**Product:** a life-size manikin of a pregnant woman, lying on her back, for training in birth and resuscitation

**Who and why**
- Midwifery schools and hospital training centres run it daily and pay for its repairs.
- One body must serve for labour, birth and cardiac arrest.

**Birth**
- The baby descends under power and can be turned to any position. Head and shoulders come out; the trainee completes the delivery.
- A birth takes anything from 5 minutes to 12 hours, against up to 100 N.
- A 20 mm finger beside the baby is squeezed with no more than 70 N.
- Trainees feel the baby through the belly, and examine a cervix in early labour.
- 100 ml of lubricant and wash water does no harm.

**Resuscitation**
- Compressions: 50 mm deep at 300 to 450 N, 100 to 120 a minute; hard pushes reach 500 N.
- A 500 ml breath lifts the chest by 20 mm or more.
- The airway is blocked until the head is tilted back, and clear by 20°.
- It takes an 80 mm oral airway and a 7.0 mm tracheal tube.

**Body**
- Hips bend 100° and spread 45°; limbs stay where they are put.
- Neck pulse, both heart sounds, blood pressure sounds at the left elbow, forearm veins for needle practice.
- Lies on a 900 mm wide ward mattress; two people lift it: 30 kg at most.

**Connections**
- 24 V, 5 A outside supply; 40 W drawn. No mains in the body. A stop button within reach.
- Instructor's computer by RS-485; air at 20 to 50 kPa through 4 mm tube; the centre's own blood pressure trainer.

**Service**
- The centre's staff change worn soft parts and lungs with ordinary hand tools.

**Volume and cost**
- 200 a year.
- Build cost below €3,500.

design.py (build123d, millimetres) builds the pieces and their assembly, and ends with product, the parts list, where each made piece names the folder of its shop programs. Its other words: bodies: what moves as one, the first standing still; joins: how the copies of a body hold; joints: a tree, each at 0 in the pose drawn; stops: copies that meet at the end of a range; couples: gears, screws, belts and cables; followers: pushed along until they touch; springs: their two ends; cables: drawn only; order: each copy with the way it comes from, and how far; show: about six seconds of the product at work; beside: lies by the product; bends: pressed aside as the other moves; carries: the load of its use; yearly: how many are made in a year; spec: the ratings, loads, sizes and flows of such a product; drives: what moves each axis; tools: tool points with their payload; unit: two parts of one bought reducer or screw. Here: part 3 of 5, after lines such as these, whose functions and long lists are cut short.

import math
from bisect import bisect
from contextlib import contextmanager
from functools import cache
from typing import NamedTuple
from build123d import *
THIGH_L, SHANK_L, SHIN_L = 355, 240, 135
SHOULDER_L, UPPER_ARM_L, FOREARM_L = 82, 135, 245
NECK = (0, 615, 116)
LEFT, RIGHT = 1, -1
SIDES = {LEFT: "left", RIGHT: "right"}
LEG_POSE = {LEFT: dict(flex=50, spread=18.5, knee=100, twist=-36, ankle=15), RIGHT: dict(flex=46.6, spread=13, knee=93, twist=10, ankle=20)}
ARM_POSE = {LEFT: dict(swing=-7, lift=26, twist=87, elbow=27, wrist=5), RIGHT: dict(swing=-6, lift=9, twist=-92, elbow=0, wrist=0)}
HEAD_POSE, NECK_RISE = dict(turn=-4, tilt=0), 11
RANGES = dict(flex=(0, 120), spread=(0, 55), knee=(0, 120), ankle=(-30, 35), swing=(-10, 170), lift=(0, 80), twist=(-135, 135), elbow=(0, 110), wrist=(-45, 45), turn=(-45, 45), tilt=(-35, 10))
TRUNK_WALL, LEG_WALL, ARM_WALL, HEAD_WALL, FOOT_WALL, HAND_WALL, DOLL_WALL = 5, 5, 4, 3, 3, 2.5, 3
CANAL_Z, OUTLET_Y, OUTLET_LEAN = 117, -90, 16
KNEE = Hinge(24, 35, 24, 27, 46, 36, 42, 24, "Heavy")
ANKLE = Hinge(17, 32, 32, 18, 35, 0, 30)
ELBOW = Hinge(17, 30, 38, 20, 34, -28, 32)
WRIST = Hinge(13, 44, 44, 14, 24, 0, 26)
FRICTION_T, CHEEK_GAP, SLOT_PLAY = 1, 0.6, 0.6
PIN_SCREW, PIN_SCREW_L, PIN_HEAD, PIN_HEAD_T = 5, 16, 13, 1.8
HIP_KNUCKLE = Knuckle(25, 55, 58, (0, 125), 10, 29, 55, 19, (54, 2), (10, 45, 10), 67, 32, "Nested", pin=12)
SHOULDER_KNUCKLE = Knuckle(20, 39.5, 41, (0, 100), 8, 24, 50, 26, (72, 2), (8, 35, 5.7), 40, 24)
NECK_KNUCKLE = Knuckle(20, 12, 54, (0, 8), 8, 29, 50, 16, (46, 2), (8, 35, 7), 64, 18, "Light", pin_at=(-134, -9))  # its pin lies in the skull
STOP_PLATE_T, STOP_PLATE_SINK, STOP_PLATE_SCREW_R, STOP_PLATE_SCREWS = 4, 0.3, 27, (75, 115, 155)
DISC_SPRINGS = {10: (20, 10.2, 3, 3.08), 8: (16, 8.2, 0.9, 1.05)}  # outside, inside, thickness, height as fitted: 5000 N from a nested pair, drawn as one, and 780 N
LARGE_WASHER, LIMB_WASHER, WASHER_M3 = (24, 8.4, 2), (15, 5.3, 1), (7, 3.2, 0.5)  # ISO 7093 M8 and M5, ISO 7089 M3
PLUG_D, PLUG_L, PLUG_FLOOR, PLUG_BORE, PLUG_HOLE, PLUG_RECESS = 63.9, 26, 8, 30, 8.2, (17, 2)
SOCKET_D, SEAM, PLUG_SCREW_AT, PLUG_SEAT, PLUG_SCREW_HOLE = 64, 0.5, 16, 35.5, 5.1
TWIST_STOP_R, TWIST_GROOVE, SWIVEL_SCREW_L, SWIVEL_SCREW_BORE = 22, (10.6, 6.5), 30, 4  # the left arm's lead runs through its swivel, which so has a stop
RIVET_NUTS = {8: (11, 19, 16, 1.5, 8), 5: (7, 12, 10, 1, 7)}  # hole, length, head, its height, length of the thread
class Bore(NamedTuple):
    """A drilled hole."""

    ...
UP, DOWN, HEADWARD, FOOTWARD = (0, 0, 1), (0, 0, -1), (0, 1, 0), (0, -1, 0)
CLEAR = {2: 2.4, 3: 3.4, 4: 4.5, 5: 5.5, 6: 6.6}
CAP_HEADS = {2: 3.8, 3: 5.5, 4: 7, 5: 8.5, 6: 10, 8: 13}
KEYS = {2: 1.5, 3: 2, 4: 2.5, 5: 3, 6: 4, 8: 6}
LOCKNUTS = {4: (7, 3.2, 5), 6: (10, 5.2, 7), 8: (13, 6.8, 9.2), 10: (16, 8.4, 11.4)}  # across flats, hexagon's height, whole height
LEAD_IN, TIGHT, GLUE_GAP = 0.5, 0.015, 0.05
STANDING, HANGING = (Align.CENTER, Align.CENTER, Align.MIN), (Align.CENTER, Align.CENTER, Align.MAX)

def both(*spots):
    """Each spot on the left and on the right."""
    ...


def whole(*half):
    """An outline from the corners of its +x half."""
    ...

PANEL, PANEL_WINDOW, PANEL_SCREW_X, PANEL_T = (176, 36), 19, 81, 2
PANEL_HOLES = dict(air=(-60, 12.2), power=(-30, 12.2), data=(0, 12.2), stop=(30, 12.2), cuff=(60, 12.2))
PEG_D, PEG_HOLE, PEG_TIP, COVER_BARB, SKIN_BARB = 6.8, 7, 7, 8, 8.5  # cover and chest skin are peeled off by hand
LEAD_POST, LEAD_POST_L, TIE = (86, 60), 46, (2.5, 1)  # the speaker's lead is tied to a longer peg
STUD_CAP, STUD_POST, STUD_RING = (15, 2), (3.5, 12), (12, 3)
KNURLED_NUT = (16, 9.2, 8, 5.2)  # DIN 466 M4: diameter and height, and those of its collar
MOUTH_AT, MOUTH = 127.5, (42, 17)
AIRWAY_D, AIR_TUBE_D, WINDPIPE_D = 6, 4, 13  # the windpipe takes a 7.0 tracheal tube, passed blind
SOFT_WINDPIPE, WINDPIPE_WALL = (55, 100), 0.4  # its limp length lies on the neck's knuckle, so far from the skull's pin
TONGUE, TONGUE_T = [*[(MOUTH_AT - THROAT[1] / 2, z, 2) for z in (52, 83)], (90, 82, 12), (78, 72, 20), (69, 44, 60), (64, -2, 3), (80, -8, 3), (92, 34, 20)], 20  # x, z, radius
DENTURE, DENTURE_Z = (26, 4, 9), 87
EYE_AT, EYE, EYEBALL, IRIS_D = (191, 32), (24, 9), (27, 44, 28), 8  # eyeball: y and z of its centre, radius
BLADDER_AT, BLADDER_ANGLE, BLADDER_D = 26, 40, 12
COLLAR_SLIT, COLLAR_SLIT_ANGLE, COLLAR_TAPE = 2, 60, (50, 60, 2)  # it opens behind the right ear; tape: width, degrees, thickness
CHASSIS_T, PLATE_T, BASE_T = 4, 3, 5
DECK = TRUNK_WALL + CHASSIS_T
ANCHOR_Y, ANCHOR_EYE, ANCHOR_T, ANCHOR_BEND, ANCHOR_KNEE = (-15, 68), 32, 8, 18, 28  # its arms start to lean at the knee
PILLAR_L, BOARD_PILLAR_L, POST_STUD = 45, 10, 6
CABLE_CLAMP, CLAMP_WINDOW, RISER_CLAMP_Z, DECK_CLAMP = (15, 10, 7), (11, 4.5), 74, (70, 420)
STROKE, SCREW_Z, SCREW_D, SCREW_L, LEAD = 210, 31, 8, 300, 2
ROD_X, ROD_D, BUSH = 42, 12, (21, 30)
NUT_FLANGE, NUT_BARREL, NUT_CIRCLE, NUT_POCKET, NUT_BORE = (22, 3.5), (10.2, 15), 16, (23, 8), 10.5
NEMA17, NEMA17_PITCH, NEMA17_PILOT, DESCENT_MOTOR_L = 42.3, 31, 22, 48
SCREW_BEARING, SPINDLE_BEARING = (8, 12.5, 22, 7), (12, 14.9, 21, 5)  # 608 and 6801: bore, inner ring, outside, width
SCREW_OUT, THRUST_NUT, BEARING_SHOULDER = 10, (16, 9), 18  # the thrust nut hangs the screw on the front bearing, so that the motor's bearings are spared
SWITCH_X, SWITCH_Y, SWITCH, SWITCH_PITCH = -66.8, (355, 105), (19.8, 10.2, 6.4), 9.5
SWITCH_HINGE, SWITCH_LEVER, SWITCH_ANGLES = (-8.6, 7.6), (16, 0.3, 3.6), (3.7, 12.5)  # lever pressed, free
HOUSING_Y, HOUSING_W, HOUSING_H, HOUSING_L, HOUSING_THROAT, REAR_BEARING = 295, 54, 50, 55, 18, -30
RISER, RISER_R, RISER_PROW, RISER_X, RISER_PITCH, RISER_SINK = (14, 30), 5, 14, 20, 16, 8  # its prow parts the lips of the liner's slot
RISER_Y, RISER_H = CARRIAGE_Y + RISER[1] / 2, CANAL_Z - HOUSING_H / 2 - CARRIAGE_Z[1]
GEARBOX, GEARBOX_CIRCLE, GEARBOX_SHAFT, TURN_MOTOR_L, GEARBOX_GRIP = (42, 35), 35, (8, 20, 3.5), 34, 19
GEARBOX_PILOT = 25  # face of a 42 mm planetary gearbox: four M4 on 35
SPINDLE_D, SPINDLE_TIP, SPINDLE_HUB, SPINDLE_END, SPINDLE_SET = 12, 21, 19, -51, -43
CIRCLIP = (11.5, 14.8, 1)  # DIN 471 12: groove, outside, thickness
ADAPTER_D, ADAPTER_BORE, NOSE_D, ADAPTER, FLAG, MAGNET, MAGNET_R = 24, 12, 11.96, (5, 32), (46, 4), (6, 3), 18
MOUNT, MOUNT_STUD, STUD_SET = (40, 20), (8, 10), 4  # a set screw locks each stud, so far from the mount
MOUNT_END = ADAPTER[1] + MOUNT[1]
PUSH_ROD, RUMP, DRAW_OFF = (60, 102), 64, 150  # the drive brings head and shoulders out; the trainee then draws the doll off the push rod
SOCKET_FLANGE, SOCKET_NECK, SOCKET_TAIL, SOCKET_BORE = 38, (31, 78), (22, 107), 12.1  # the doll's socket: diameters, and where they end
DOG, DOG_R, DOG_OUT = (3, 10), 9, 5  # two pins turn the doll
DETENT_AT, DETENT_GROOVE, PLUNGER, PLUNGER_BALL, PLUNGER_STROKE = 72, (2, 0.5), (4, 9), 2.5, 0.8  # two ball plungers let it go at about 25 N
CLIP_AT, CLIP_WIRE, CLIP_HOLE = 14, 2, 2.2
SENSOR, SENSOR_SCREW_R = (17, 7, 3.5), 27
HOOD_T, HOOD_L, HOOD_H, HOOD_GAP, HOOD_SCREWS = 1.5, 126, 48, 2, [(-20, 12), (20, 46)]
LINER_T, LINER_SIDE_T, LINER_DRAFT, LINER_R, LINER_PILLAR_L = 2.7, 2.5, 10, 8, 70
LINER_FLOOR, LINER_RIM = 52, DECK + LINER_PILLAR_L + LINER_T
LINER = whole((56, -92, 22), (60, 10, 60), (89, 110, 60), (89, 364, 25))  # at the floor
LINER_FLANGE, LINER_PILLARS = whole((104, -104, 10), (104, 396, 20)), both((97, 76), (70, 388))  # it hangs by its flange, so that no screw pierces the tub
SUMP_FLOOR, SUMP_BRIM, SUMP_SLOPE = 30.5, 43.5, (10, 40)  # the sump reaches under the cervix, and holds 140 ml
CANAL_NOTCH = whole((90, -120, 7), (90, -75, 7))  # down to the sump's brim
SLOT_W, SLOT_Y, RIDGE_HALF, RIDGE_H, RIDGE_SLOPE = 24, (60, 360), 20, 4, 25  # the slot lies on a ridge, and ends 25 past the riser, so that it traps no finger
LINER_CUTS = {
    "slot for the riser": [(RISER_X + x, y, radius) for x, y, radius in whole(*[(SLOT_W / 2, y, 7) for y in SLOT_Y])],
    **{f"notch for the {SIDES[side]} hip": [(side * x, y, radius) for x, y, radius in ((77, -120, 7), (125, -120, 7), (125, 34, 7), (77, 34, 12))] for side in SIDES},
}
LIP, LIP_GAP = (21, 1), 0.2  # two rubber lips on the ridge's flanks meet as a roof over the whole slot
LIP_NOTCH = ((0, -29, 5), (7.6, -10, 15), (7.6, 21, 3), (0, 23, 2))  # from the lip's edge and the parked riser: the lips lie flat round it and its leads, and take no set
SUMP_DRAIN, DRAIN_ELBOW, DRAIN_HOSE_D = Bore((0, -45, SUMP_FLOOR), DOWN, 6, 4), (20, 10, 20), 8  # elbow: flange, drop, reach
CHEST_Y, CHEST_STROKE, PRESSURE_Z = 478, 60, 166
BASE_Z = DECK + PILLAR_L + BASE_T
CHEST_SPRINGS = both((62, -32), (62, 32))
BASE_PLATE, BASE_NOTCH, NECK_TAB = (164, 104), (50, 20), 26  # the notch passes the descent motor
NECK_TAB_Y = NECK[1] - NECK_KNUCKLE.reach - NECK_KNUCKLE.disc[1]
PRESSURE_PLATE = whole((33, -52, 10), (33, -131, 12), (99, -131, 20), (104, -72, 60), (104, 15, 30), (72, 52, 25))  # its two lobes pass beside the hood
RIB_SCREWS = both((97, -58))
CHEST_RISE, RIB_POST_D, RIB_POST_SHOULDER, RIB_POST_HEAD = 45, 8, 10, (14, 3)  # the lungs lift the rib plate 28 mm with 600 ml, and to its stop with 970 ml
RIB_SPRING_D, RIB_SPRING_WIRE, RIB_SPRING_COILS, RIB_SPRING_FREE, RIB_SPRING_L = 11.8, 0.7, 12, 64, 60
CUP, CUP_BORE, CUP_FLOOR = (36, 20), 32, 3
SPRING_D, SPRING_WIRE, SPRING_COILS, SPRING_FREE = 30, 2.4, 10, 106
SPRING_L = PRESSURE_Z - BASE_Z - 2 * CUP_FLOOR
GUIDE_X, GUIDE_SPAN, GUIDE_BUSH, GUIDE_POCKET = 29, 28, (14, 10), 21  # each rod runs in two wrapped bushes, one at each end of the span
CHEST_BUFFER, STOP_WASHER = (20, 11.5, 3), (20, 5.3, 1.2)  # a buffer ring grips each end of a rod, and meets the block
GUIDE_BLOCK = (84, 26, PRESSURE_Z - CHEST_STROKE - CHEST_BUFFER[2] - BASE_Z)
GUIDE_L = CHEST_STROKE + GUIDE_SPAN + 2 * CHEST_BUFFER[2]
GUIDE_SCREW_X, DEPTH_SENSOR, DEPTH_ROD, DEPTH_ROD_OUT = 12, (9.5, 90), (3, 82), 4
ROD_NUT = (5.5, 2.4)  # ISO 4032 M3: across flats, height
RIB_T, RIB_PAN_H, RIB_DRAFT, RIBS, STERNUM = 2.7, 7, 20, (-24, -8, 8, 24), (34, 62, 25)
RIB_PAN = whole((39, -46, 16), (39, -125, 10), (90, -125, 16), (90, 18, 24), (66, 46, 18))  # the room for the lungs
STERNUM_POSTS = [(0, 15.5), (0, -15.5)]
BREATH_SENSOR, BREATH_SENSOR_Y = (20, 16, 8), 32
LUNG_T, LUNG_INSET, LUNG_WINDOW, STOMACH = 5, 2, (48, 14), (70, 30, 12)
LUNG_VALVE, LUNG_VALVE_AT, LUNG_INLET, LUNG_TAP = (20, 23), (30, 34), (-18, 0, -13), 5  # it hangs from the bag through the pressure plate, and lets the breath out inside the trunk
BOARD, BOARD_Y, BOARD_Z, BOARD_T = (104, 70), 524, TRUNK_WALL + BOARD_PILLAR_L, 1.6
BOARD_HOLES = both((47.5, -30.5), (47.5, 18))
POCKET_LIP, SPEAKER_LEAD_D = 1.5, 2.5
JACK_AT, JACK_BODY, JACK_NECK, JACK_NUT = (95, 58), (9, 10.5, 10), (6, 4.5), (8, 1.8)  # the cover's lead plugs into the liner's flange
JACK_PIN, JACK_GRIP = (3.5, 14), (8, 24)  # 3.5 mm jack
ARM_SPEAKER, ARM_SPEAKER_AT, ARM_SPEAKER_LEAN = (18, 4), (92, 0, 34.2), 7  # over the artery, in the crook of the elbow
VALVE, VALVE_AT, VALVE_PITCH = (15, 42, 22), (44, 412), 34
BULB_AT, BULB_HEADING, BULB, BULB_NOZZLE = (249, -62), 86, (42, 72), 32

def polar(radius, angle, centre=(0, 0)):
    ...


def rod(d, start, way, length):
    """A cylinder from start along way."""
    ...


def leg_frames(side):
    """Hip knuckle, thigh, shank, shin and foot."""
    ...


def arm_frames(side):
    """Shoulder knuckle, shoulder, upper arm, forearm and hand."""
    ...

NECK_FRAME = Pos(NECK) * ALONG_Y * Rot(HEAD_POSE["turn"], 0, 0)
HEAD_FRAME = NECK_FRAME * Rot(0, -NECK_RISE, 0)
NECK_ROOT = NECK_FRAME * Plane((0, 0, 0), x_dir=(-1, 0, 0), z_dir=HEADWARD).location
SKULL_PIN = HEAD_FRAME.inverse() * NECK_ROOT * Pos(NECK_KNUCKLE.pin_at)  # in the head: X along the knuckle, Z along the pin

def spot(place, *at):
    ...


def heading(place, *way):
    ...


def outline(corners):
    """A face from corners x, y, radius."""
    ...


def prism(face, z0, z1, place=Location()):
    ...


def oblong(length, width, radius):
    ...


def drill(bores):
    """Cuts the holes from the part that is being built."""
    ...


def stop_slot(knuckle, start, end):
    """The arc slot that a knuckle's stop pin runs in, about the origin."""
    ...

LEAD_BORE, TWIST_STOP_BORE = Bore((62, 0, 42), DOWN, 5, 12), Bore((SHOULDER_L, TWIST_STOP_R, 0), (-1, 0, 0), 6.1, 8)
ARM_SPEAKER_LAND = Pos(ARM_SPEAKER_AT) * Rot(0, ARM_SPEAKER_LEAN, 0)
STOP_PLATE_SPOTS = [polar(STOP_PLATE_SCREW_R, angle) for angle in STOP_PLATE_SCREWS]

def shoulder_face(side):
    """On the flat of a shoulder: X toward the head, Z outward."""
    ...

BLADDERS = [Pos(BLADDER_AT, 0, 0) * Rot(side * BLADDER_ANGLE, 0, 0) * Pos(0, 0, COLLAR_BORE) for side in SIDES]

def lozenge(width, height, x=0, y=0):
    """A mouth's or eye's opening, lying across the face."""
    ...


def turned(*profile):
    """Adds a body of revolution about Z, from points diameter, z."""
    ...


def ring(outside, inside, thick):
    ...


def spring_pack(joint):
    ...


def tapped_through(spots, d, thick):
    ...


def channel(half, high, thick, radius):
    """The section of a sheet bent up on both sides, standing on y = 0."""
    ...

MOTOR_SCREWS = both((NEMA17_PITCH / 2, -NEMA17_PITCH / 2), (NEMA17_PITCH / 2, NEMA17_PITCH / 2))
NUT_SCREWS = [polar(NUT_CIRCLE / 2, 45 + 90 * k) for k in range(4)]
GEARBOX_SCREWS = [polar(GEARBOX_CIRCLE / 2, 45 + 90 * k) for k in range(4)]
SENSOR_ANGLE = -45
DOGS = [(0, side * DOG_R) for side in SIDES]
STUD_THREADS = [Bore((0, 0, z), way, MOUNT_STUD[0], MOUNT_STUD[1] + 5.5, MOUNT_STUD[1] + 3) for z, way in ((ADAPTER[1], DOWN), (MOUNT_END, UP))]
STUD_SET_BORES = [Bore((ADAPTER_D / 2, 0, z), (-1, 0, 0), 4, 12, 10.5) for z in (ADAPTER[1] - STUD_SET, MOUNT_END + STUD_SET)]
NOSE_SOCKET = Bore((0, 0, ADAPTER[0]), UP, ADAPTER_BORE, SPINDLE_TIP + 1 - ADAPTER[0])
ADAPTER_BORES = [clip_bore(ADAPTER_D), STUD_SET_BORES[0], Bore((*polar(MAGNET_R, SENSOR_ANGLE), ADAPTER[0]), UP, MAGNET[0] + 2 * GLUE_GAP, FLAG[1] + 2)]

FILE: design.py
def make_drive_adapter():
    start, end = ADAPTER
    with BuildPart() as adapter:
        turned((0, start), (FLAG[0], start), (FLAG[0], start + FLAG[1]), (ADAPTER_D, start + FLAG[1]), (ADAPTER_D, end - 1), (ADAPTER_D - 2, end), (0, end))
        drill([NOSE_SOCKET, STUD_THREADS[0], *ADAPTER_BORES])
    return adapter.part


PUSH_ROD_BORES = [STUD_SET_BORES[1], *[Bore((x, y, PUSH_ROD[0]), DOWN, DOG[0] + 2 * GLUE_GAP, DOG[1] - DOG_OUT) for x, y in DOGS]]


def make_doll_adapter():
    (wide, deep), (root, tip) = DETENT_GROOVE, PUSH_ROD
    with BuildPart() as adapter:
        turned((0, MOUNT_END), (ADAPTER_D, MOUNT_END), (ADAPTER_D, root), (NOSE_D, root), (NOSE_D, tip - 1), (NOSE_D - 2, tip), (0, tip))
        add(Pos(0, 0, DETENT_AT - wide / 2) * ring(ADAPTER_D, NOSE_D - 2 * deep, wide), mode=Mode.SUBTRACT)
        drill([STUD_THREADS[1], *PUSH_ROD_BORES])
    return adapter.part


DOLL_SOCKET_BORES = [
    *[Bore((x, y, PUSH_ROD[0]), UP, CLEAR[DOG[0]], DOG_OUT + 1) for x, y in DOGS],
    *[Bore((side * SOCKET_NECK[0] / 2, 0, DETENT_AT), (-side, 0, 0), PLUNGER[0], 14, 12) for side in SIDES],
]


def make_doll_socket():
    start, (neck, shoulder), (tail, end) = PUSH_ROD[0], SOCKET_NECK, SOCKET_TAIL
    with BuildPart() as socket:
        turned((0, start), (SOCKET_FLANGE, start), (SOCKET_FLANGE, RUMP), (neck, RUMP), (neck, shoulder - 1), (neck - 2, shoulder), (tail, shoulder), (tail, end - 1), (tail - 2, end), (0, end))
        drill([Bore((0, 0, start), UP, SOCKET_BORE, PUSH_ROD[1] + 1 - start), *DOLL_SOCKET_BORES])
    return socket.part


HOOD_HALF = HOUSING_W / 2 + HOOD_GAP + HOOD_T


def make_hood():
    """Upside down: its top lies on z = 0, and it runs along Y."""
    with BuildPart() as hood:
        add(prism(channel(HOOD_HALF, HOOD_H, HOOD_T, HOOD_T), -HOOD_L, 0, Plane.XZ.location))
        with Locations(*[(-x, y) for x, y in HOOD_SCREWS]):
            Hole(CLEAR[3] / 2)
    return hood.part


# Liner

LINER_BORES = [*[Bore((x, y, LINER_RIM), DOWN, 5.5, 4) for x, y in LINER_PILLARS], Bore((*JACK_AT, LINER_RIM), DOWN, JACK_NECK[0] + 0.2, 4), SUMP_DRAIN]


def grown(corners, by):
    """An outline, so much wider all round."""
    return Face(outline(corners).outer_wire().offset_2d(by)) if by else outline(corners)


def liner_tub(wall=0):
    """The tool that the liner is formed over; with a wall, the sheet on it."""
    slope, flank, low = math.radians(LINER_DRAFT), math.radians(RIDGE_SLOPE), SUMP_FLOOR - 5
    side_view = [(-200, SUMP_FLOOR, 0), (SUMP_SLOPE[0], SUMP_FLOOR, 25), (SUMP_SLOPE[1], LINER_FLOOR, 25), (500, LINER_FLOOR, 0), (500, 200, 0), (-200, 200, 0)]
    with BuildPart() as ridge:
        for rise in (-1, RIDGE_H):
            half = RIDGE_HALF - rise / math.tan(flank) - wall * math.tan(flank / 2)
            with BuildSketch(Plane.XY.offset(LINER_FLOOR + rise - wall)), Locations((RISER_X, SLOT_Y[0] + SLOT_W / 2 - 1 - half)):
                Rectangle(2 * half, 400, align=(Align.CENTER, Align.MIN))
        loft(ruled=True)
    with BuildPart() as tub:
        extrude(Pos(0, 0, low) * grown(LINER, min(wall, LINER_SIDE_T) / math.cos(slope)), LINER_RIM - low, dir=UP)
        draft(tub.faces().filter_by(lambda face: abs(face.normal_at().Z) < 0.1), Plane.XY.offset(LINER_FLOOR), -LINER_DRAFT)
        add(prism(grown(side_view, wall), -200, 200, Plane.YZ.location), mode=Mode.INTERSECT)
        floor = Shell(tub.faces().filter_by(lambda face: face.normal_at().Z < -0.5))
        walls = Shell(tub.faces().filter_by(lambda face: abs(face.normal_at().Z) < 0.5))
        fillet([edge for edge in floor.edges() if edge in walls.edges()], LINER_R + wall)
        add(ridge.part, mode=Mode.SUBTRACT)
    return tub.part


def make_liner():
    with BuildPart() as liner:
        add(liner_tub(LINER_T))
        add(prism(outline(LINER_FLANGE), LINER_RIM - LINER_T, LINER_RIM))
        add(liner_tub(), mode=Mode.SUBTRACT)
        add(prism(outline(CANAL_NOTCH), SUMP_BRIM, LINER_RIM + 1), mode=Mode.SUBTRACT)
        add([prism(outline(cut), LINER_FLOOR - LINER_T, LINER_RIM + 1) for cut in LINER_CUTS.values()], mode=Mode.SUBTRACT)
        drill(LINER_BORES)
    return liner.part


def lip_flat():
    """The lip's free edge lies on x = 0."""
    width, (start, end) = LIP[0], SLOT_Y
    return outline([(0, end, 2), (width, end, 2), (width, start, 2), (0, start, 2), *[(x, RISER_Y + y, radius) for x, y, radius in LIP_NOTCH]])


def make_slot_lip():
    with BuildPart() as lip:
        extrude(lip_flat(), LIP[1])
    return lip.part


# Chest

BASE_HOLES = [*[(at, CLEAR[4]) for at in CHEST_SPRINGS + both((GUIDE_SCREW_X, 0))], *[(at, STOP_WASHER[0] + 2) for at in both((GUIDE_X, 0))], ((0, 0), DEPTH_SENSOR[0] + 1.5)]
NECK_TAB_KNEE = 14


def base_flat(reach):
    """The chest's base plate, with its neck tab as far as reach."""
    with BuildSketch() as flat:
        RectangleRounded(*BASE_PLATE, 15)
        Rectangle(2 * NECK_TAB, reach, align=(Align.CENTER, Align.MIN))
        with Locations((0, -BASE_PLATE[1] / 2)):
            RectangleRounded(*BASE_NOTCH, 4, mode=Mode.SUBTRACT)
        for at, d in BASE_HOLES:
            with Locations(at):
                Circle(d / 2, mode=Mode.SUBTRACT)
    return flat.face()


def neck_tab():
    """The upright of the neck tab: x, and height over the plate's underside."""
    high = NECK[2] - BASE_Z + BASE_T
    with BuildSketch() as tab:
        with Locations((0, high)):
            Circle(NECK_TAB)
            Rectangle(2 * NECK_TAB, high - NECK_TAB_KNEE, align=(Align.CENTER, Align.MAX))
            Circle(NECK_KNUCKLE.stud / 2 + 0.15, mode=Mode.SUBTRACT)
            add(stop_slot(NECK_KNUCKLE, *(90 + angle for angle in RANGES["turn"])), mode=Mode.SUBTRACT)
    return tab.face()


def make_chest_base():
    end = NECK_TAB_Y - CHEST_Y
    start = end - NECK_TAB_KNEE
    bend = outline([(start, 0, 0), (end, 0, 2 * BASE_T), (end, NECK_TAB_KNEE, 0), (end - BASE_T, NECK_TAB_KNEE, 0), (end - BASE_T, BASE_T, BASE_T), (start, BASE_T, 0)])
    with BuildPart() as base:
        extrude(base_flat(start), BASE_T)
        add(prism(bend, -NECK_TAB, NECK_TAB, Plane.YZ.location))
        add(prism(neck_tab(), -end, BASE_T - end, Plane.XZ.location))
    return base.part


PRESSURE_BORES = tapped_through(CHEST_SPRINGS + STERNUM_POSTS, 4, PLATE_T) + tapped_through([(0, 0)], 3, PLATE_T)


def pressure_flat():
    with BuildSketch() as flat:
        add(outline(PRESSURE_PLATE))
        with Locations(*both((GUIDE_X, 0))):
            Circle(CLEAR[5] / 2, mode=Mode.SUBTRACT)
        with Locations(*RIB_SCREWS):
            Circle(RIB_POST_D / 2 + 0.25, mode=Mode.SUBTRACT)
        barb = -LUNG_INLET[0] - LUNG_VALVE[0] / 2 + 2
        with Locations((LUNG_VALVE_AT[0] - barb / 2, LUNG_VALVE_AT[1])):
            SlotCenterToCenter(barb, LUNG_VALVE[0] + 1, mode=Mode.SUBTRACT)
    return flat.face()


def make_pressure_plate():
    with BuildPart() as plate:
        extrude(pressure_flat(), PLATE_T)
        drill(PRESSURE_BORES)
    return plate.part


SENSOR_CLAMP_Z = 34
GUIDE_BORES = [
    *[Bore((x, 0, GUIDE_BLOCK[2]), DOWN, GUIDE_BUSH[0], GUIDE_SPAN + 2, sink=GUIDE_BUSH[0] + 2 * LEAD_IN, reamed=True) for x, in both((GUIDE_X,))],
    *[Bore((x, 0, 0), UP, GUIDE_POCKET, GUIDE_BLOCK[2] - GUIDE_SPAN) for x, in both((GUIDE_X,))],
    *[Bore((x, 0, 0), UP, 4, 16, 13) for x, in both((GUIDE_SCREW_X,))],
    Bore((0, 0, 0), UP, DEPTH_SENSOR[0] + 0.1, GUIDE_BLOCK[2] + 1),
    Bore((0, GUIDE_BLOCK[1] / 2, SENSOR_CLAMP_Z), FOOTWARD, 4, 12, 10),
]


def make_guide_block():
    with BuildPart() as block:
        extrude(oblong(*GUIDE_BLOCK[:2], 4), GUIDE_BLOCK[2])
        drill(GUIDE_BORES)
    return block.part


GUIDE_THREAD, RIB_POST_THREAD = 14, Bore((0, 0, 0), DOWN, 3, 11, 8)


def make_guide_rod():
    with BuildPart() as guide:
        add(make_pin(ROD_D, GUIDE_L))
        drill([Bore((0, 0, 0), UP, 5, GUIDE_THREAD), Bore((0, 0, GUIDE_L), DOWN, 5, GUIDE_THREAD)])
    return guide.part

def make_rib_post():
    """It hangs from the rib plate through the pressure plate; its shoulder ends the chest's rise."""
    (head, high), shoulder, foot = RIB_POST_HEAD, -PLATE_T - CHEST_RISE, -PLATE_T - RIB_SPRING_L
    with BuildPart() as post:
        turned((0, 0), (RIB_POST_D - 2 * LEAD_IN, 0), (RIB_POST_D, -LEAD_IN), (RIB_POST_D, shoulder), (RIB_POST_SHOULDER, shoulder), (RIB_POST_SHOULDER, foot), (head, foot), (head, foot - high), (0, foot - high))
        drill([RIB_POST_THREAD])
    return post.part


def make_rib_spring():  # the coil is drawn as the tube that it fills
    return ring(RIB_SPRING_D, RIB_SPRING_D - 2 * RIB_SPRING_WIRE, RIB_SPRING_L)


def make_spring_cup():
    d, high = CUP
    with BuildPart() as cup:
        turned((CLEAR[4], 0), (d, 0), (d, high), (CUP_BORE + 1, high), (CUP_BORE, high - LEAD_IN), (CUP_BORE, CUP_FLOOR), (CLEAR[4], CUP_FLOOR))
    return cup.part


def make_chest_spring():  # the coil is drawn as the tube that it fills
    return ring(SPRING_D, SPRING_D - 2 * SPRING_WIRE, SPRING_L)


RIB_SIZE = (140, 11, 2)


def rib_form(wall=0):
    """The tool that the rib plate is formed over; with a wall, the sheet on it."""
    with BuildPart() as form:
        extrude(grown(RIB_PAN, wall / math.cos(math.radians(RIB_DRAFT))), RIB_PAN_H + wall, dir=UP)
        draft(form.faces().filter_by(lambda face: abs(face.normal_at().Z) < 0.1), Plane.XY, RIB_DRAFT)
        fillet(form.edges().group_by(Axis.Z)[-1], 3 + wall)
        for (length, width, high), y, z, radius, angle in [(STERNUM, 0, 0, 14, RIB_DRAFT), *[(RIB_SIZE, y, RIB_PAN_H, 5, 45) for y in RIBS]]:
            grow = wall / math.cos(math.radians(angle))
            boss = extrude(Pos(0, y, z) * oblong(length + 2 * grow, width + 2 * grow, radius + grow), high + wall, taper=angle, mode=Mode.PRIVATE).solid()
            add(boss if z else boss.fillet(3 + wall, boss.edges().group_by(Axis.Z)[-1]))
    return form.part


def make_rib_plate():
    with BuildPart() as plate:
        extrude(outline(PRESSURE_PLATE), RIB_T)
        add(rib_form(RIB_T))
        add(rib_form(), mode=Mode.SUBTRACT)
        drill(RIB_BORES)
    return plate.part


RIB_BORES = [Bore((x, y, 0), UP, CLEAR[3], RIB_T + 1) for x, y in RIB_SCREWS]


# Electrics


def make_flank_panel():
    with BuildPart() as panel:
        extrude(oblong(*PANEL, 5), PANEL_T)
        for x, d in [*PANEL_HOLES.values(), *both((PANEL_SCREW_X, 4.5))]:
            with Locations((x, 0)):
                Hole(d / 2)
    return panel.part


def make_controller_board():
    with BuildPart() as board:
        Box(*BOARD, BOARD_T, align=STANDING)
        with Locations(*BOARD_HOLES):
            Hole(1.6)
    return board.part


# Bought parts


def hexagon(across, z0, z1, mode=Mode.ADD):
    add(prism(outline([(*polar(across / math.sqrt(3), 60 * k), 0) for k in range(6)]), z0, z1), mode=mode)


@cache
def make_screw(kind, d, length):
    """Cap, button, countersunk, flat-headed and set screws."""
    heads = {
        "cap": [(d, 0), (CAP_HEADS.get(d, d), 0), (CAP_HEADS.get(d, d), d), (0, d)],
        "button": [(d, 0), (1.9 * d, 0), (1.9 * d, 0.1 * d), (1.55 * d, 0.35 * d), (0.8 * d, 0.55 * d), (0, 0.55 * d)],
        "sunk": [(d, -0.62 * d), (2.24 * d, 0), (0, 0)],
        "flat": [(d, 0), (PIN_HEAD, 0), (PIN_HEAD, 1), (PIN_HEAD - 3, PIN_HEAD_T), (0, PIN_HEAD_T)],
        "set": [(d, 0), (0, 0)],
    }
    top, point = heads[kind][-1][1], d / 10
    with BuildPart() as screw:
        turned((0, -length), (d - 2 * point, -length), (d, point - length), *heads[kind])
        hexagon(d / 2 if kind == "set" else KEYS.get(d, 2.5), top - d / 2, top, Mode.SUBTRACT)
    return screw.part


def make_hollow_screw():
    with BuildPart() as screw:
        add(make_screw("cap", 8, SWIVEL_SCREW_L))
        Hole(SWIVEL_SCREW_BORE / 2)
    return screw.part


@cache
def make_locknut(d):
    across, high, whole_high = LOCKNUTS[d]
    with BuildPart() as nut:
        hexagon(across, 0, high)
        Cylinder(0.46 * across, whole_high, align=STANDING)
        Hole(d / 2)
    return nut.part


def make_pin(d, length, hanging=False):
    """Dowels, threaded rods, guide shafts, magnets and buffers."""
    with BuildPart() as pin:
        Cylinder(d / 2, length, align=HANGING if hanging else STANDING)
        chamfer(pin.edges().filter_by(GeomType.CIRCLE), 0.4)
    return pin.part


def make_disc_spring(d):
    outside, inside, thick, high = DISC_SPRINGS[d]
    with BuildPart() as spring:
        turned((outside - 2, 0), (outside, 0), (outside, thick), (inside + 2, high), (inside, high), (inside, high - thick))
    return spring.part


def make_rivet_nut(d):  # without the bulge that setting raises behind the wall
    body, length, head, high, threaded = RIVET_NUTS[d]
    with BuildPart() as nut:
        turned((d, -length), (body, -length), (body, 0), (head, 0), (head, high), (d + 1, high), (d + 1, threaded - length), (d, threaded - length))
    return nut.part


def make_pillar(d, length, across):
    with BuildPart() as pillar:
        hexagon(across, 0, length)
        Hole(d / 2)
    return pillar.part


def make_knurled_nut():
    d, high, collar, step_up = KNURLED_NUT
    with BuildPart() as nut:
        turned((4, 0), (collar, 0), (collar, step_up), (d, step_up), (d, high), (4, high))
    return nut.part


def make_sternum_post():
    with BuildPart() as post:
        hexagon(7, 0, STERNUM[2])
        Cylinder(2, POST_STUD, align=HANGING)
        drill([Bore((0, 0, STERNUM[2]), DOWN, 4, 8)])
    return post.part


def make_cable_clamp():
    with BuildPart() as clamp:
        Box(*CABLE_CLAMP, align=STANDING)
        fillet(clamp.edges().filter_by(Axis.Y).group_by(Axis.Z)[-1], 2)
        with Locations((0, 0, 1)):
            Box(CLAMP_WINDOW[0], CABLE_CLAMP[1], CLAMP_WINDOW[1], align=STANDING, mode=Mode.SUBTRACT)
    return clamp.part


def make_breath_sensor():
    length, _, high = BREATH_SENSOR
    with BuildPart() as sensor:
        Box(*BREATH_SENSOR, align=STANDING)
        add(rod(3, (0, 0, high / 2), (1, 0, 0), length / 2 + 5))
    return sensor.part


def make_bearing_ring(bearing, outer):
    bore, middle, outside, width = bearing
    return ring(outside, middle + 0.1, width) if outer else ring(middle, bore, width)


def make_bush(d, length):
    with BuildPart() as bush:
        add(make_pin(d, length))
        Hole(ROD_D / 2 + 0.02)
    return bush.part


def stepper_case(top, length):
    """Adds a NEMA 17 case that hangs from top: two end caps and the stator between them."""
    for z0, z1, corner in ((top - 8, top, 4), (top - length + 9, top - 8, 6), (top - length, top - length + 9, 4)):
        half = NEMA17 / 2
        add(prism(outline(whole((half - corner, -half, 0), (half, corner - half, 0), (half, half - corner, 0), (half - corner, half, 0))), z0, z1))


def make_descent_motor():
    with BuildPart() as motor:
        stepper_case(0, DESCENT_MOTOR_L)
        Cylinder(NEMA17_PILOT / 2, 2, align=STANDING)
        drill([Bore((0, 0, 2), DOWN, SCREW_D + 0.1, 32), *[Bore((x, y, 0), DOWN, 3, 4.5) for x, y in MOTOR_SCREWS]])
    return motor.part


def make_lead_screw():
    tip = SCREW_L + SCREW_OUT
    with BuildPart() as screw:
        turned((0, -30), (SCREW_D, -30), (SCREW_D, tip - 0.8), (SCREW_D - 1.6, tip), (0, tip))
    return screw.part


def make_thrust_nut():  # without its slit and clamp screw
    (d, length), nose = THRUST_NUT, SCREW_BEARING[1] - 0.5
    with BuildPart() as nut:
        turned((SCREW_D, 0), (nose, 0), (nose, 1), (d, 1), (d, length), (SCREW_D, length))
    return nut.part


def make_lead_nut():
    (flange, thick), (barrel, length) = NUT_FLANGE, NUT_BARREL
    top = thick + 1.5
    with BuildPart() as nut:
        turned((SCREW_D + 0.1, top - length), (barrel, top - length), (barrel, 0), (flange, 0), (flange, thick), (barrel, thick), (barrel, top), (SCREW_D + 0.1, top))
        drill([Bore((x, y, 0), UP, 3.5, thick) for x, y in NUT_SCREWS])
    return nut.part


def make_rotation_motor():
    with BuildPart() as motor:
        Cylinder(GEARBOX[0] / 2, GEARBOX[1], align=HANGING)
        Cylinder(GEARBOX_PILOT / 2, 2, align=STANDING)
        stepper_case(-GEARBOX[1], TURN_MOTOR_L)
        drill([Bore((0, 0, 2), DOWN, GEARBOX_SHAFT[0] + 0.1, 14), *[Bore((x, y, 0), DOWN, 4, 8) for x, y in GEARBOX_SCREWS]])
    return motor.part


def make_gearbox_shaft():
    d, length, flat = GEARBOX_SHAFT
    with BuildPart() as shaft:
        add(rod(d, (0, 0, -12), UP, length + 12))
        with Locations((0, flat, 5)):
            Box(d, d, length, align=(Align.CENTER, Align.MIN, Align.MIN), mode=Mode.SUBTRACT)
    return shaft.part


def make_circlip():
    groove, outside, thick = CIRCLIP
    with BuildPart() as clip:
        add(ring(outside, groove, thick))
        Box(2, outside, 3 * thick, align=(Align.CENTER, Align.MIN, Align.CENTER), mode=Mode.SUBTRACT)
    return clip.part


def make_spring_clip():
    """An R-clip: its straight leg is the cross pin."""
    over = (ADAPTER_D + CLIP_WIRE) / 2
    with BuildPart() as clip:
        with BuildLine() as wire:
            FilletPolyline((-16, 0), (24, 0), (24, 11.5), (13, 7), (5.6, over), (-5.6, over), (-13, 7), (-18, 9.5), radius=4)
        with BuildSketch(Plane.YZ.offset(-16)):
            Circle(CLIP_WIRE / 2)
        sweep(path=wire.line)
    return clip.part


def make_rubber_mount():
    (d, length), (stud, out) = MOUNT, MOUNT_STUD
    with BuildPart() as mount:
        add(make_pin(d, length))
        add(Pos(0, 0, -out) * make_pin(stud, length + 2 * out))
    return mount.part


def make_plunger_body():
    with BuildPart() as body:
        add(make_pin(*PLUNGER, hanging=True))
        Hole(PLUNGER_BALL / 2 + 0.05, 0.6 * PLUNGER[1])
        with Locations((0, 0, -PLUNGER[1])):
            Box(PLUNGER[0], 0.6, 1.4, mode=Mode.SUBTRACT)
    return body.part


def make_plunger_ball():
    with BuildPart() as ball, Locations((0, 0, PLUNGER_STROKE - PLUNGER_BALL / 2)):
        Sphere(PLUNGER_BALL / 2)
    return ball.part


def make_home_sensor():
    with BuildPart() as sensor:
        with Locations((MAGNET_R - 4, 0)):
            Box(*SENSOR, align=(Align.MIN, Align.CENTER, Align.MIN))
        with Locations((SENSOR_SCREW_R, 0)):
            Hole(CLEAR[2] / 2)
    return sensor.part


def make_limit_switch():
    length, high, thick = SWITCH
    with BuildPart() as switch:
        with Locations((0, 2.2)):
            Box(length, high, thick)
        with Locations((-8, -6), (0.8, -6), (8, -6)):
            Box(0.5, 6.4, 3.2)
        with Locations(*both((SWITCH_PITCH / 2, 0))):
            Hole(CLEAR[2] / 2)
        with Locations(SWITCH_HINGE):
            Cylinder(0.62, SWITCH_LEVER[2] + 0.1, mode=Mode.SUBTRACT)
    return switch.part


def make_switch_lever():
    with BuildPart() as lever:
        Cylinder(0.6, SWITCH_LEVER[2])
        Box(*SWITCH_LEVER, align=(Align.MIN, Align.CENTER, Align.CENTER))
    return lever.part


def make_rod_nut():
    with BuildPart() as nut:
        hexagon(ROD_NUT[0], 0, ROD_NUT[1])
        Hole(DEPTH_ROD[0] / 2)
    return nut.part


def make_depth_sensor():
    with BuildPart() as sensor:
        add(make_pin(*DEPTH_SENSOR, hanging=True))
        Hole(DEPTH_ROD[0] / 2 + 0.05, DEPTH_ROD[1])
    return sensor.part


def make_bag(length, width, high):
    """A plain bag, such as the stomach's, empty."""
    with BuildPart() as bag:
        extrude(oblong(length, width, 12), high)
        fillet(bag.edges().group_by(Axis.Z)[-1], high - 3)
    return bag.part


def make_lung_bag():
    """Both lungs in one. It lies loose round the sternum posts, and is drawn out with its valve from under the lifted rib plate."""
    with BuildPart() as bag:
        extrude(grown(RIB_PAN, -LUNG_INSET), LUNG_T, dir=UP)
        fillet(bag.edges().group_by(Axis.Z)[-1], LUNG_T - 2)
        add(prism(lozenge(*LUNG_WINDOW), 0, LUNG_T), mode=Mode.SUBTRACT)
        drill([Bore((x, 0, 0), UP, 11, 3) for x, in both((GUIDE_X,))])
    return bag.part


def make_lung_valve():  # its bores and flaps are left out
    d, length = LUNG_VALVE
    with BuildPart() as valve:
        Cylinder(d / 2, length, align=HANGING)
        add([rod(WINDPIPE_D - 2, LUNG_INLET, (1, 0, 0), -LUNG_INLET[0]), rod(AIR_TUBE_D - 1, (0, 0, -length), DOWN, LUNG_TAP)])
    return valve.part


def make_drain_elbow():  # its bore is left out
    flange, drop, reach = DRAIN_ELBOW
    with BuildPart() as elbow:
        turned((0, 0), (flange, 0), (flange, -2), (DRAIN_HOSE_D + 2, -2), (DRAIN_HOSE_D + 2, -drop - 5), (0, -drop - 5))
        add(rod(DRAIN_HOSE_D - 1, (0, 0, -drop), (-1, 0, 0), reach))
    return elbow.part


def make_pulse_bladder():
    with BuildPart() as bladder:
        # its barb snaps in behind the neck's wall
        turned((0, -10), (4, -10), (4, -6), (BLADDER_D - 1, -6), (BLADDER_D + 2, -4.4), (BLADDER_D + 2, -3.6), (BLADDER_D, -3.6), (BLADDER_D, 0), (BLADDER_D + 6, 0), (BLADDER_D, 2), (0, 2.5))
    return bladder.part


def make_speaker(d, high):
    with BuildPart() as speaker:
        turned((0, 0), (d / 2, 0), (d / 2, high / 2), (0.8 * d, high / 2), (d, high - 1), (d, high), (0.9 * d, high), (d / 3, high - 1.2), (0, high - 0.6))
    return speaker.part


VALVE_FOOT = 3


def make_pulse_valve():
    width, length, high = VALVE
    with BuildPart() as valve:
        Box(width, length, VALVE_FOOT, align=STANDING)
        Box(width, length - 18, high, align=STANDING)
        Cylinder(width / 2 - 0.5, high + 14, align=STANDING)
        add([rod(4, (0, y, 14), (1, 0, 0), width / 2 + 5) for y in (-6, 6)])
        with Locations(*[(0, side * VALVE_PITCH / 2) for side in SIDES]):
            Hole(CLEAR[3] / 2)
    return valve.part


def make_panel_fitting(front, high, hollow):
    """A socket, air inlet or button with an M12 x 1 neck; its collar lies on z = 0."""
    with BuildPart() as fitting:
        turned((0, -18), (9, -18), (9, -12), (12, -12), (12, 0), (16, 0), (16, 2), (front, 2), (front, high), (0, high))
        if hollow:
            drill([Bore((0, 0, high), DOWN, hollow, high - 2)])
    return fitting.part


def make_panel_nut():
    with BuildPart() as nut:
        hexagon(15, -3, 0)
        Hole(6)
    return nut.part


def make_stud_cap():
    with BuildPart() as cap:
        Cylinder(STUD_CAP[0] / 2, STUD_CAP[1], align=STANDING)
        fillet(cap.edges().group_by(Axis.Z)[-1], 1.6)
        Cylinder(STUD_POST[0] / 2, STUD_POST[1], align=HANGING)
    return cap.part


def make_bulb():
    with BuildPart() as bulb:
        with BuildSketch(Plane.XZ):
            add(outline([(0, -BULB[1] / 2, 0), (6, -BULB[1] / 2, 0), (BULB[0] / 2, -24, 20), (BULB[0] / 2, 8, 25), (7, BULB[1] / 2 - 6, 6), (7, BULB[1] / 2, 0), (0, BULB[1] / 2, 0)]))
        revolve(axis=Axis.Z)
        drill([Bore((0, 0, BULB[1] / 2), DOWN, 8, 8)])
    return bulb.part


def make_bulb_inlet():
    with BuildPart() as inlet:
        turned((3, 0), (12, 0), (12, -2), (8, -5), (3, -5))
    return inlet.part


def make_bulb_valve():
    with BuildPart() as valve:
        turned((0, -8), (8, -8), (8, 0), (12, 0), (12, 18), (6, 18), (6, BULB_NOZZLE), (0, BULB_NOZZLE))
        add([rod(6, (0, 0, 10), (0, 1, 0), 11), rod(15, (0, 10, 10), (0, 1, 0), 5)])
    return valve.part


def make_jack_socket():
    with BuildPart() as jack:
        Box(*JACK_BODY, align=HANGING)
        Cylinder(JACK_NECK[0] / 2, JACK_NECK[1], align=STANDING)
        drill([Bore((0, 0, JACK_NECK[1]), DOWN, JACK_PIN[0] + 0.1, JACK_PIN[1] + 0.1)])
    return jack.part


def make_jack_plug():
    (pin_d, reach), (d, high) = JACK_PIN, JACK_GRIP
    with BuildPart() as plug:
        turned((0, -reach), (pin_d - 2, -reach), (pin_d, 1 - reach), (pin_d, 0), (d, 0), (d, high - 8), (d / 2, high), (0, high))
    return plug.part


def make_cable_tie():
    """Drawn round a peg and the lead at its -X side."""
    wide, thick = TIE
    with BuildPart() as tie:
        with BuildSketch():
            with Locations((-SPEAKER_LEAD_D / 2, 0)):
                SlotCenterToCenter(SPEAKER_LEAD_D, PEG_D + 2 * thick)
                Rectangle(5, PEG_D / 2 + 4, align=(Align.CENTER, Align.MIN))
                SlotCenterToCenter(SPEAKER_LEAD_D, PEG_D, mode=Mode.SUBTRACT)
        extrude(amount=wide)
    return tie.part


def make_lead_plug():
    with BuildPart() as plug:
        turned((0, 0), (6, 0), (12, 12), (12, 34), (8, 34), (8, 44), (0, 44))
    return plug.part


# Fitting: each put() places copies of a piece on a body, and is one step of the assembly

PLACES, BODIES, JOINS, JOINTS, STOPS, BENCHES = {}, {"trunk": []}, [], [], [], [[]]
FLIP, ONTO_X, ONTO_Y = Rot(180, 0, 0), Rot(0, 90, 0), Rot(-90, 0, 0)
OUT_OF_TRUNK = (0, 0, 280)


def lay(name, body, *places):
    """Places copies of a piece on a body, and gives their names."""
    there = PLACES.setdefault(name, [])
    names = [f"{name}-{len(there) + k + 1}" for k in range(len(places))]
    there.extend(places)
    BODIES.setdefault(body, []).extend(names)
    return names


def step(names, place=Location(), *moves, then=()):
    """One step of the order; its moves lead from where the copies sit outward: along the axes of place, then along the product's."""
    path = [*([round(v, 4) for v in heading(place, *move)] for move in moves), *then]
    BENCHES[-1].append({"put": names, "path": path} if path and BENCHES[-1] else {"put": names})
    return names


def put(name, body, place, *moves, at=((0, 0),), join=None, then=()):
    """Fits a copy at each spot of place; it comes down along Z unless moves are given."""
    names = step(lay(name, body, *[place * Pos(*p) for p in at]), place, *(moves or [(0, 0, 40)]), then=then)
    if join:
        JOINS.extend([copy, *join] for copy in names)
    return names[0]


@contextmanager
def bench(name, place, *moves, **more):
    """A group that is built aside, and then fitted."""
    BENCHES.append([])
    yield
    steps = BENCHES.pop()
    BENCHES[-1].append({"group": name, "steps": steps})
    step(["@" + name], place, *moves)
    BENCHES[-1][-1].update(more)


def joint(name, kind, on, moves, place, axis, **more):
    JOINTS.append({"name": name, "type": kind, "on": on, "moves": moves, "at": spot(place, 0, 0, 0), "axis": heading(place, *axis), **more})


def friction_joint(name, on, moves, place, axis, limits, posed, held, stopped, **more):
    """A hinge that is set by hand; its range counts from the pose."""
    span = [limit - posed for limit in limits]
    joint(name, "hinge", on, moves, place, axis, range=span, holds_by=held, **more)
    STOPS.extend({"joint": name, "at": end, "between": stopped} for end in span)


def pin(kind, sizes, body, shell, place, screw="Pin screw"):
    """The sleeve of a joint, with a bush, a pack of springs and a screw at each end; place has Z along them."""
    cheek = "Small" if sizes in (ANKLE, ELBOW, WRIST) else kind
    sleeve = put(f"{kind} sleeve", body, place, (0, 0, 2 * sizes.seat + 10))
    for end in (place, place * FLIP):
        put(f"{cheek} cheek bush", body, end * Pos(0, 0, sizes.tongue + FRICTION_T), (0, 0, 70), join=(shell, "glue"))
        put(f"{sizes.springs} spring pack", body, end * Pos(0, 0, sizes.seat - spring_pack(sizes)[2]))
        put(screw, body, end * Pos(0, 0, sizes.seat), join=(sleeve, "glue"))


def washers(kind, hinge, body, place, way):
    """A friction washer on each side of a tongue."""
    return put(f"{kind} washer", body, place, (way * 100, 0, 0), at=[(0, 0, hinge.tongue), (0, 0, -hinge.tongue - FRICTION_T)])


def tongue(kind, hinge, piece, body, at, place, *move):
    """A shell with the bush through its tongue."""
    with bench(f"{body} tongue", at, *move):
        shell = put(piece, body, at)
        return shell, put(f"{kind} tongue bush", body, place * Pos(0, 0, -hinge.tongue), (0, 0, 80), join=(shell, "glue"))


def stud_frame(k, place):
    """On a knuckle's face: Z along its stud, X toward its stop pin."""
    return place * Plane((k.reach, 0, 0), x_dir=(0, 1, 0), z_dir=(1, 0, 0)).location


def fit_knuckle(kind, k, body, place):
    face, (_, length, out) = stud_frame(k, place), k.stop_pin
    knuckle = put(f"{kind} knuckle", body, place)
    put(f"Stud M{k.stud}", body, face * Pos(0, 0, k.stud_l - k.stud_in), join=(knuckle, "glue"))
    stop = put("Hip stop pin" if k == HIP_KNUCKLE else "Stop pin", body, face * Pos(k.stop, 0, out - length), join=(knuckle, "glue"))
    return knuckle, stop, put(f"{kind} disc", body, face)


def tighten_knuckle(k, body, place, wall, way_out):
    """The spring and nut that draw a knuckle onto its friction disc."""
    inside = stud_frame(k, place) * Pos(0, 0, k.disc[1] + wall)
    put(f"Disc spring {k.stud}", body, inside, (0, 0, 18), then=way_out)
    put(f"Locknut M{k.stud}", body, inside * Pos(0, 0, DISC_SPRINGS[k.stud][3]), (0, 0, 18), then=way_out)


def swivel(name, on, moves, shell, end, place, stop=None):
    """A plug turns on the end of one shell, to carry the next. With a stop, it has a way for a lead."""
    nut = put("Rivet nut", on, end * ONTO_X, join=(shell, "crimp"))
    plug = put("Grooved swivel plug" if stop else "Swivel plug", moves, place * ONTO_X)
    put("Disc spring 8", on, end * ONTO_X * Pos(0, 0, PLUG_FLOOR))
    put("Hollow swivel screw" if stop else "Swivel screw", on, end * ONTO_X * Pos(0, 0, PLUG_FLOOR + DISC_SPRINGS[8][3]), join=(nut, "glue"))
    if stop:
        friction_joint(name, on, moves, end, (1, 0, 0), RANGES["twist"], ARM_POSE[LEFT]["twist"], [plug, shell], [plug, stop], **clear_of(name))
    else:
        joint(name, "hinge", on, moves, end, (1, 0, 0), holds_by=[plug, shell], **clear_of(name))


def screw_to_plug(body, place):
    for side in (ONTO_Y, ONTO_Y * FLIP):
        put("Pin screw", body, place * Pos(PLUG_SCREW_AT, 0, 0) * side * Pos(0, 0, PLUG_SEAT))


def clear_of(name):
    """What is set first, so that a joint has room for its whole range."""
    side, what = name.split(" ", 1)
    leg, arm = (poses[LEFT if side == "left" else RIGHT] for poses in (LEG_POSE, ARM_POSE))
    spread = {f"{side} hip spread": RANGES["spread"][1] - leg["spread"]}
    raised = {f"{side} shoulder swing": 90 - arm["swing"]}
    first = {
        "hip flex": {**spread, f"{side} knee": -leg["knee"], f"{side} shoulder lift": 25},
        "knee": {**spread, f"{side} hip flex": 90 - leg["flex"]},
        **dict.fromkeys(("hip spread", "shin twist", "ankle"), {f"{side} knee": -40}),
        "shoulder swing": {f"{side} shoulder lift": RANGES["lift"][1] - arm["lift"], f"{side} elbow": -arm["elbow"]},
    }
    return {"after": first.get(what, raised)}


def limb_joint(side, name, key, on, moves, place, axis, held, stopped):
    name = f"{SIDES[side]} {name}"
    friction_joint(name, on, moves, place, axis, RANGES[key], {**LEG_POSE[side], **ARM_POSE[side]}[key], held, stopped, **clear_of(name))


def knuckle_frame(place, side):
    return place * Plane((0, 0, 0), x_dir=(0, -side, 0), z_dir=(0, 0, -side)).location


def fit_leg(side):
    at_hip, at_thigh, at_shank, at_shin, at_foot = leg_frames(side)
    hip, thigh, shank, shin, foot = (f"{SIDES[side]} {link}" for link in ("hip", "thigh", "shank", "shin", "foot"))
    knee, ankle, root = at_thigh * Pos(THIGH_L, 0, 0) * ONTO_Y, at_shin * Pos(SHIN_L, 0, 0) * ONTO_Y, knuckle_frame(at_hip, side)
    with bench(f"{SIDES[side]} leg", Location(), (side * 28, 0, 0), (side * 150, -100, 50)):
        knuckle, stop, disc = fit_knuckle("Hip", HIP_KNUCKLE, hip, root)
        upper = put("Thigh", thigh, at_thigh, (130, 0, 0))
        washer = washers("Hip", HIP_KNUCKLE, thigh, at_thigh, -1)
        pin("Hip", HIP_KNUCKLE, thigh, upper, at_thigh, "Painted pin screw")
        limb_joint(side, "hip flex", "flex", "trunk", hip, at_hip, FOOTWARD, [disc, "Hip anchor-1"], [stop, "Hip anchor-1"])
        limb_joint(side, "hip spread", "spread", hip, thigh, at_thigh, (0, 0, side), [washer, knuckle], [upper, knuckle])
        washer = washers("Knee", KNEE, thigh, knee, 1)
        middle, core = tongue("Knee", KNEE, "Shank", shank, at_shank, knee, (100, 0, 100))
        pin("Knee", KNEE, thigh, upper, knee)
        limb_joint(side, "knee", "knee", thigh, shank, knee, UP, [washer, core], [upper, middle])
        swivel(f"{SIDES[side]} shin twist", shank, shin, middle, at_shank * Pos(SHANK_L, 0, 0), at_shin)
        lower = put("Shin", shin, at_shin, (40, 0, 0))
        screw_to_plug(shin, at_shin)
        washer = washers("Ankle and elbow", ANKLE, shin, ankle, 1)
        sole, core = tongue("Ankle", ANKLE, foot.capitalize(), foot, at_foot * Rot(0, -90, 0), ankle, (0, 0, -80))
        pin("Ankle", ANKLE, shin, lower, ankle)
        limb_joint(side, "ankle", "ankle", shin, foot, ankle, UP, [washer, core], [lower, sole])
    tighten_knuckle(HIP_KNUCKLE, hip, root, ANCHOR_T, [(-side * 40, 70, 0), OUT_OF_TRUNK])


def fit_arm(side):
    at_pivot, at_shoulder, at_upper, at_forearm, at_hand = arm_frames(side)
    pivot, shoulder, upper, forearm, hand = (f"{SIDES[side]} {link}" for link in ("shoulder pivot", "shoulder", "upper arm", "forearm", "hand"))
    elbow, wrist, root = at_forearm * ONTO_Y, at_forearm * Pos(FOREARM_L, 0, 0) * ONTO_Y, knuckle_frame(at_pivot, side)
    flat, way_out, twist_stop = shoulder_face(side), [(-side * 70, -50, 0), OUT_OF_TRUNK], None
    plate = put(f"{SIDES[side]} stop plate".capitalize(), "trunk", flat)
    put("Stop plate screw", "trunk", flat * Pos(0, 0, STOP_PLATE_T - STOP_PLATE_SINK), at=[(x, side * y) for x, y in STOP_PLATE_SPOTS])
    put("Locknut M4", "trunk", flat * Pos(0, 0, -TRUNK_WALL) * FLIP, (0, 0, 18), at=[(x, -side * y) for x, y in STOP_PLATE_SPOTS], then=way_out)
    with bench(f"{SIDES[side]} arm", Location(), (side * 60, 0, 0)):
        knuckle, stop, disc = fit_knuckle("Shoulder", SHOULDER_KNUCKLE, pivot, root)
        with bench(f"{shoulder} shell", at_shoulder, (90, 0, 0)):
            cap = put(shoulder.capitalize(), shoulder, at_shoulder)
            if side == LEFT:
                twist_stop = put("Twist stop screw", shoulder, at_shoulder * Pos(TWIST_STOP_BORE.at) * ONTO_X)
                put("Locknut M6", shoulder, at_shoulder * Pos(TWIST_STOP_BORE.at) * ONTO_X * Pos(0, 0, -ARM_WALL) * FLIP, (0, 0, 130))
        washer = washers("Shoulder", SHOULDER_KNUCKLE, shoulder, at_shoulder, -1)
        pin("Shoulder", SHOULDER_KNUCKLE, shoulder, cap, at_shoulder, "Painted pin screw")
        limb_joint(side, "shoulder swing", "swing", "trunk", pivot, at_pivot, FOOTWARD, [disc, plate], [stop, plate])
        limb_joint(side, "shoulder lift", "lift", pivot, shoulder, at_shoulder, (0, 0, side), [washer, knuckle], [cap, knuckle])
        swivel(f"{SIDES[side]} arm twist", shoulder, upper, cap, at_shoulder * Pos(SHOULDER_L, 0, 0), at_upper, twist_stop)
        with bench(f"{upper} shell", at_upper, (40, 0, 0)):
            middle = put("Upper arm", upper, at_upper)
            core = put("Elbow tongue bush", upper, elbow * Pos(0, 0, -ELBOW.tongue), (0, 0, 80), join=(middle, "glue"))
            if side == LEFT:
                put("Arm speaker", upper, at_upper * ARM_SPEAKER_LAND * Pos(0, 0, -ARM_WALL - ARM_SPEAKER[1]), (0, 0, -35), (-130, 0, 0), join=(middle, "glue"))
        screw_to_plug(upper, at_upper)
        with bench(f"{forearm} shell", at_forearm, (90, 0, 0)):
            lower = put("Forearm", forearm, at_forearm)
            near, far = washers("Ankle and elbow", ELBOW, forearm, elbow, -1), washers("Wrist", WRIST, forearm, wrist, 1)
        pin("Elbow", ELBOW, forearm, lower, elbow)
        limb_joint(side, "elbow", "elbow", upper, forearm, elbow, DOWN, [near, core], [lower, middle])
        palm, core = tongue("Wrist", WRIST, hand.capitalize(), hand, at_hand, wrist, (60, 0, 0))
        pin("Wrist", WRIST, forearm, lower, wrist)
        limb_joint(side, "wrist", "wrist", forearm, hand, wrist, DOWN, [far, core], [lower, palm])
    put("Large washer", pivot, flat * Pos(0, 0, -TRUNK_WALL) * FLIP, (0, 0, 18), then=way_out)
    tighten_knuckle(SHOULDER_KNUCKLE, pivot, root, STOP_PLATE_T + TRUNK_WALL + LARGE_WASHER[2], way_out)


WINDPIPE_BED = HEAD_FRAME * SKULL_PIN * Rot(0, 0, NECK_KNUCKLE.edges[1]) * Pos(0, NECK_KNUCKLE.radius + WINDPIPE_D / 2) * ONTO_X


def fit_head():
    pivot, wrap, glued = HEAD_FRAME * SKULL_PIN, HEAD_FRAME * ONTO_X * Rot(0, 0, COLLAR_SLIT_ANGLE), ("Head-1", "glue")
    with bench("head and neck", Location(), (0, 120, 0)):
        knuckle, stop, disc = fit_knuckle("Neck", NECK_KNUCKLE, "neck", NECK_ROOT)
        neck = put("Neck", "neck", HEAD_FRAME, heading(SKULL_PIN, -210, 0, 0), join=(knuckle, "glue"))
        for place in BLADDERS:
            put("Pulse bladder", "neck", HEAD_FRAME * place, join=(neck, "snap"))
        collar = put("Collar", "neck", wrap, (0, 0, 160), join=(neck, "clamp"))
        put("Collar tape", "neck", wrap, (20, 0, 0), join=(collar, "glue"))
        put("Soft windpipe", "neck", WINDPIPE_BED * Pos(0, 0, SOFT_WINDPIPE[0]), (0, 0, -100), join=(knuckle, "glue"))
        with bench("head with its throat", HEAD_FRAME, heading(SKULL_PIN, -120, 0, 0)):
            head = put("Head", "head", HEAD_FRAME)
            mouth = put("Mouth", "head", HEAD_FRAME, (0, 0, -42), (-104, 0, -59), join=glued)
            put("Tongue", "head", HEAD_FRAME * Plane.XZ.offset(-TONGUE_T / 2).location, (-10, -45, 0), (-60, -60, 0), join=(mouth, "glue"))
        washer = washers("Neck", NECK_KNUCKLE, "head", pivot * Rot(0, 0, -25), 0.6)
        pin("Neck", NECK_KNUCKLE, "head", head, pivot)
        put("Denture", "head", HEAD_FRAME * Pos(MOUTH_AT + MOUTH[1] / 2 - GLUE_GAP, 0, DENTURE_Z), join=glued)
        for side in SIDES:
            socket = HEAD_FRAME * Pos(EYE_AT[0], side * EYE_AT[1], 0) * Rot(0, 0, 90 - side * 90)
            put("Iris", "head", socket, join=(put("Eye", "head", socket, join=glued), "glue"))
        put("Wig", "head", Location(), (0, 60, -120), join=glued)
    tighten_knuckle(NECK_KNUCKLE, "neck", NECK_ROOT, BASE_T, [(0, -10, 0), OUT_OF_TRUNK])
    friction_joint("neck turn", "trunk", "neck", NECK_FRAME, (1, 0, 0), RANGES["turn"], HEAD_POSE["turn"], [disc, "Chest base-1"], [stop, "Chest base-1"])
    friction_joint("neck tilt", "neck", "head", pivot, DOWN, RANGES["tilt"], HEAD_POSE["tilt"], [washer, knuckle], [head, knuckle])  # the skull clears the mattress all the way back


def slide_frame(y):
    return Pos(0, y, SCREW_Z) * Rot(90, 0, 0)


DECK_FRAME, CHEST_FRAME = Pos(0, 0, DECK), Pos(0, CHEST_Y, 0)
SPINDLE_FRAME = Pos(0, HOUSING_Y, CANAL_Z) * Rot(90, 0, 0)
DOLL_FRAME = Plane((0, HOUSING_Y - RUMP, CANAL_Z), x_dir=FOOTWARD, z_dir=(-1, 0, 0)).location
LIMITS, DETENTS = ("home switch", "out switch"), ("left detent", "right detent")
SWITCHES = [Plane((SWITCH_X, y, DECK + CHASSIS_T + SWITCH[2] / 2), x_dir=(0, way, 0), z_dir=(0, 0, -way)).location for y, way in zip(SWITCH_Y, SIDES)]

def fit_bearing(name, outer, inner, place, seat):
    rings = step(lay(f"{name} outer ring", outer, place) + lay(f"{name} inner ring", inner, place), place, (0, 0, 60))
    JOINS.append([rings[0], seat, "press"])
    return rings[1]


def fit_rotation_unit():
    face, flange = SPINDLE_FRAME, SPINDLE_FRAME * Pos(0, 0, -HOUSING_L)
    housing = put("Spindle housing", "carriage", face)
    with bench("spindle and rear bearing", face, (0, 0, -90)):  # a sleeve over the hub presses it in by the outer ring
        spindle = put("Spindle", "fetus", face)
        rear = fit_bearing("Spindle bearing", "carriage", "fetus", face * Pos(0, 0, REAR_BEARING), housing)
    # the front bearing is pressed by both rings at once, with an anvil under the spindle's hub, before the gearbox shuts the bore
    front = fit_bearing("Spindle bearing", "carriage", "fetus", face * Pos(0, 0, -SPINDLE_BEARING[3]), housing)
    JOINS.extend([inner, spindle, "press"] for inner in (rear, front))
    put("Circlip", "fetus", face * Pos(0, 0, 0.1), join=(spindle, "snap"))
    step(lay("Rotation motor", "carriage", flange) + lay("Gearbox shaft", "fetus", flange), flange, (0, 0, -40))
    put("Gearbox screw", "carriage", flange * Pos(0, 0, GEARBOX_GRIP), (0, 0, 70), at=GEARBOX_SCREWS)
    put("Spindle set screw", "fetus", face * Pos(0, SPINDLE_HUB / 2, SPINDLE_SET) * ONTO_Y, join=(spindle, "glue"))
    sensor = face * Rot(0, 0, SENSOR_ANGLE)
    put("Index sensor", "carriage", sensor)
    put("Screw M2x10", "carriage", sensor * Pos(SENSOR_SCREW_R, 0, SENSOR[2]))
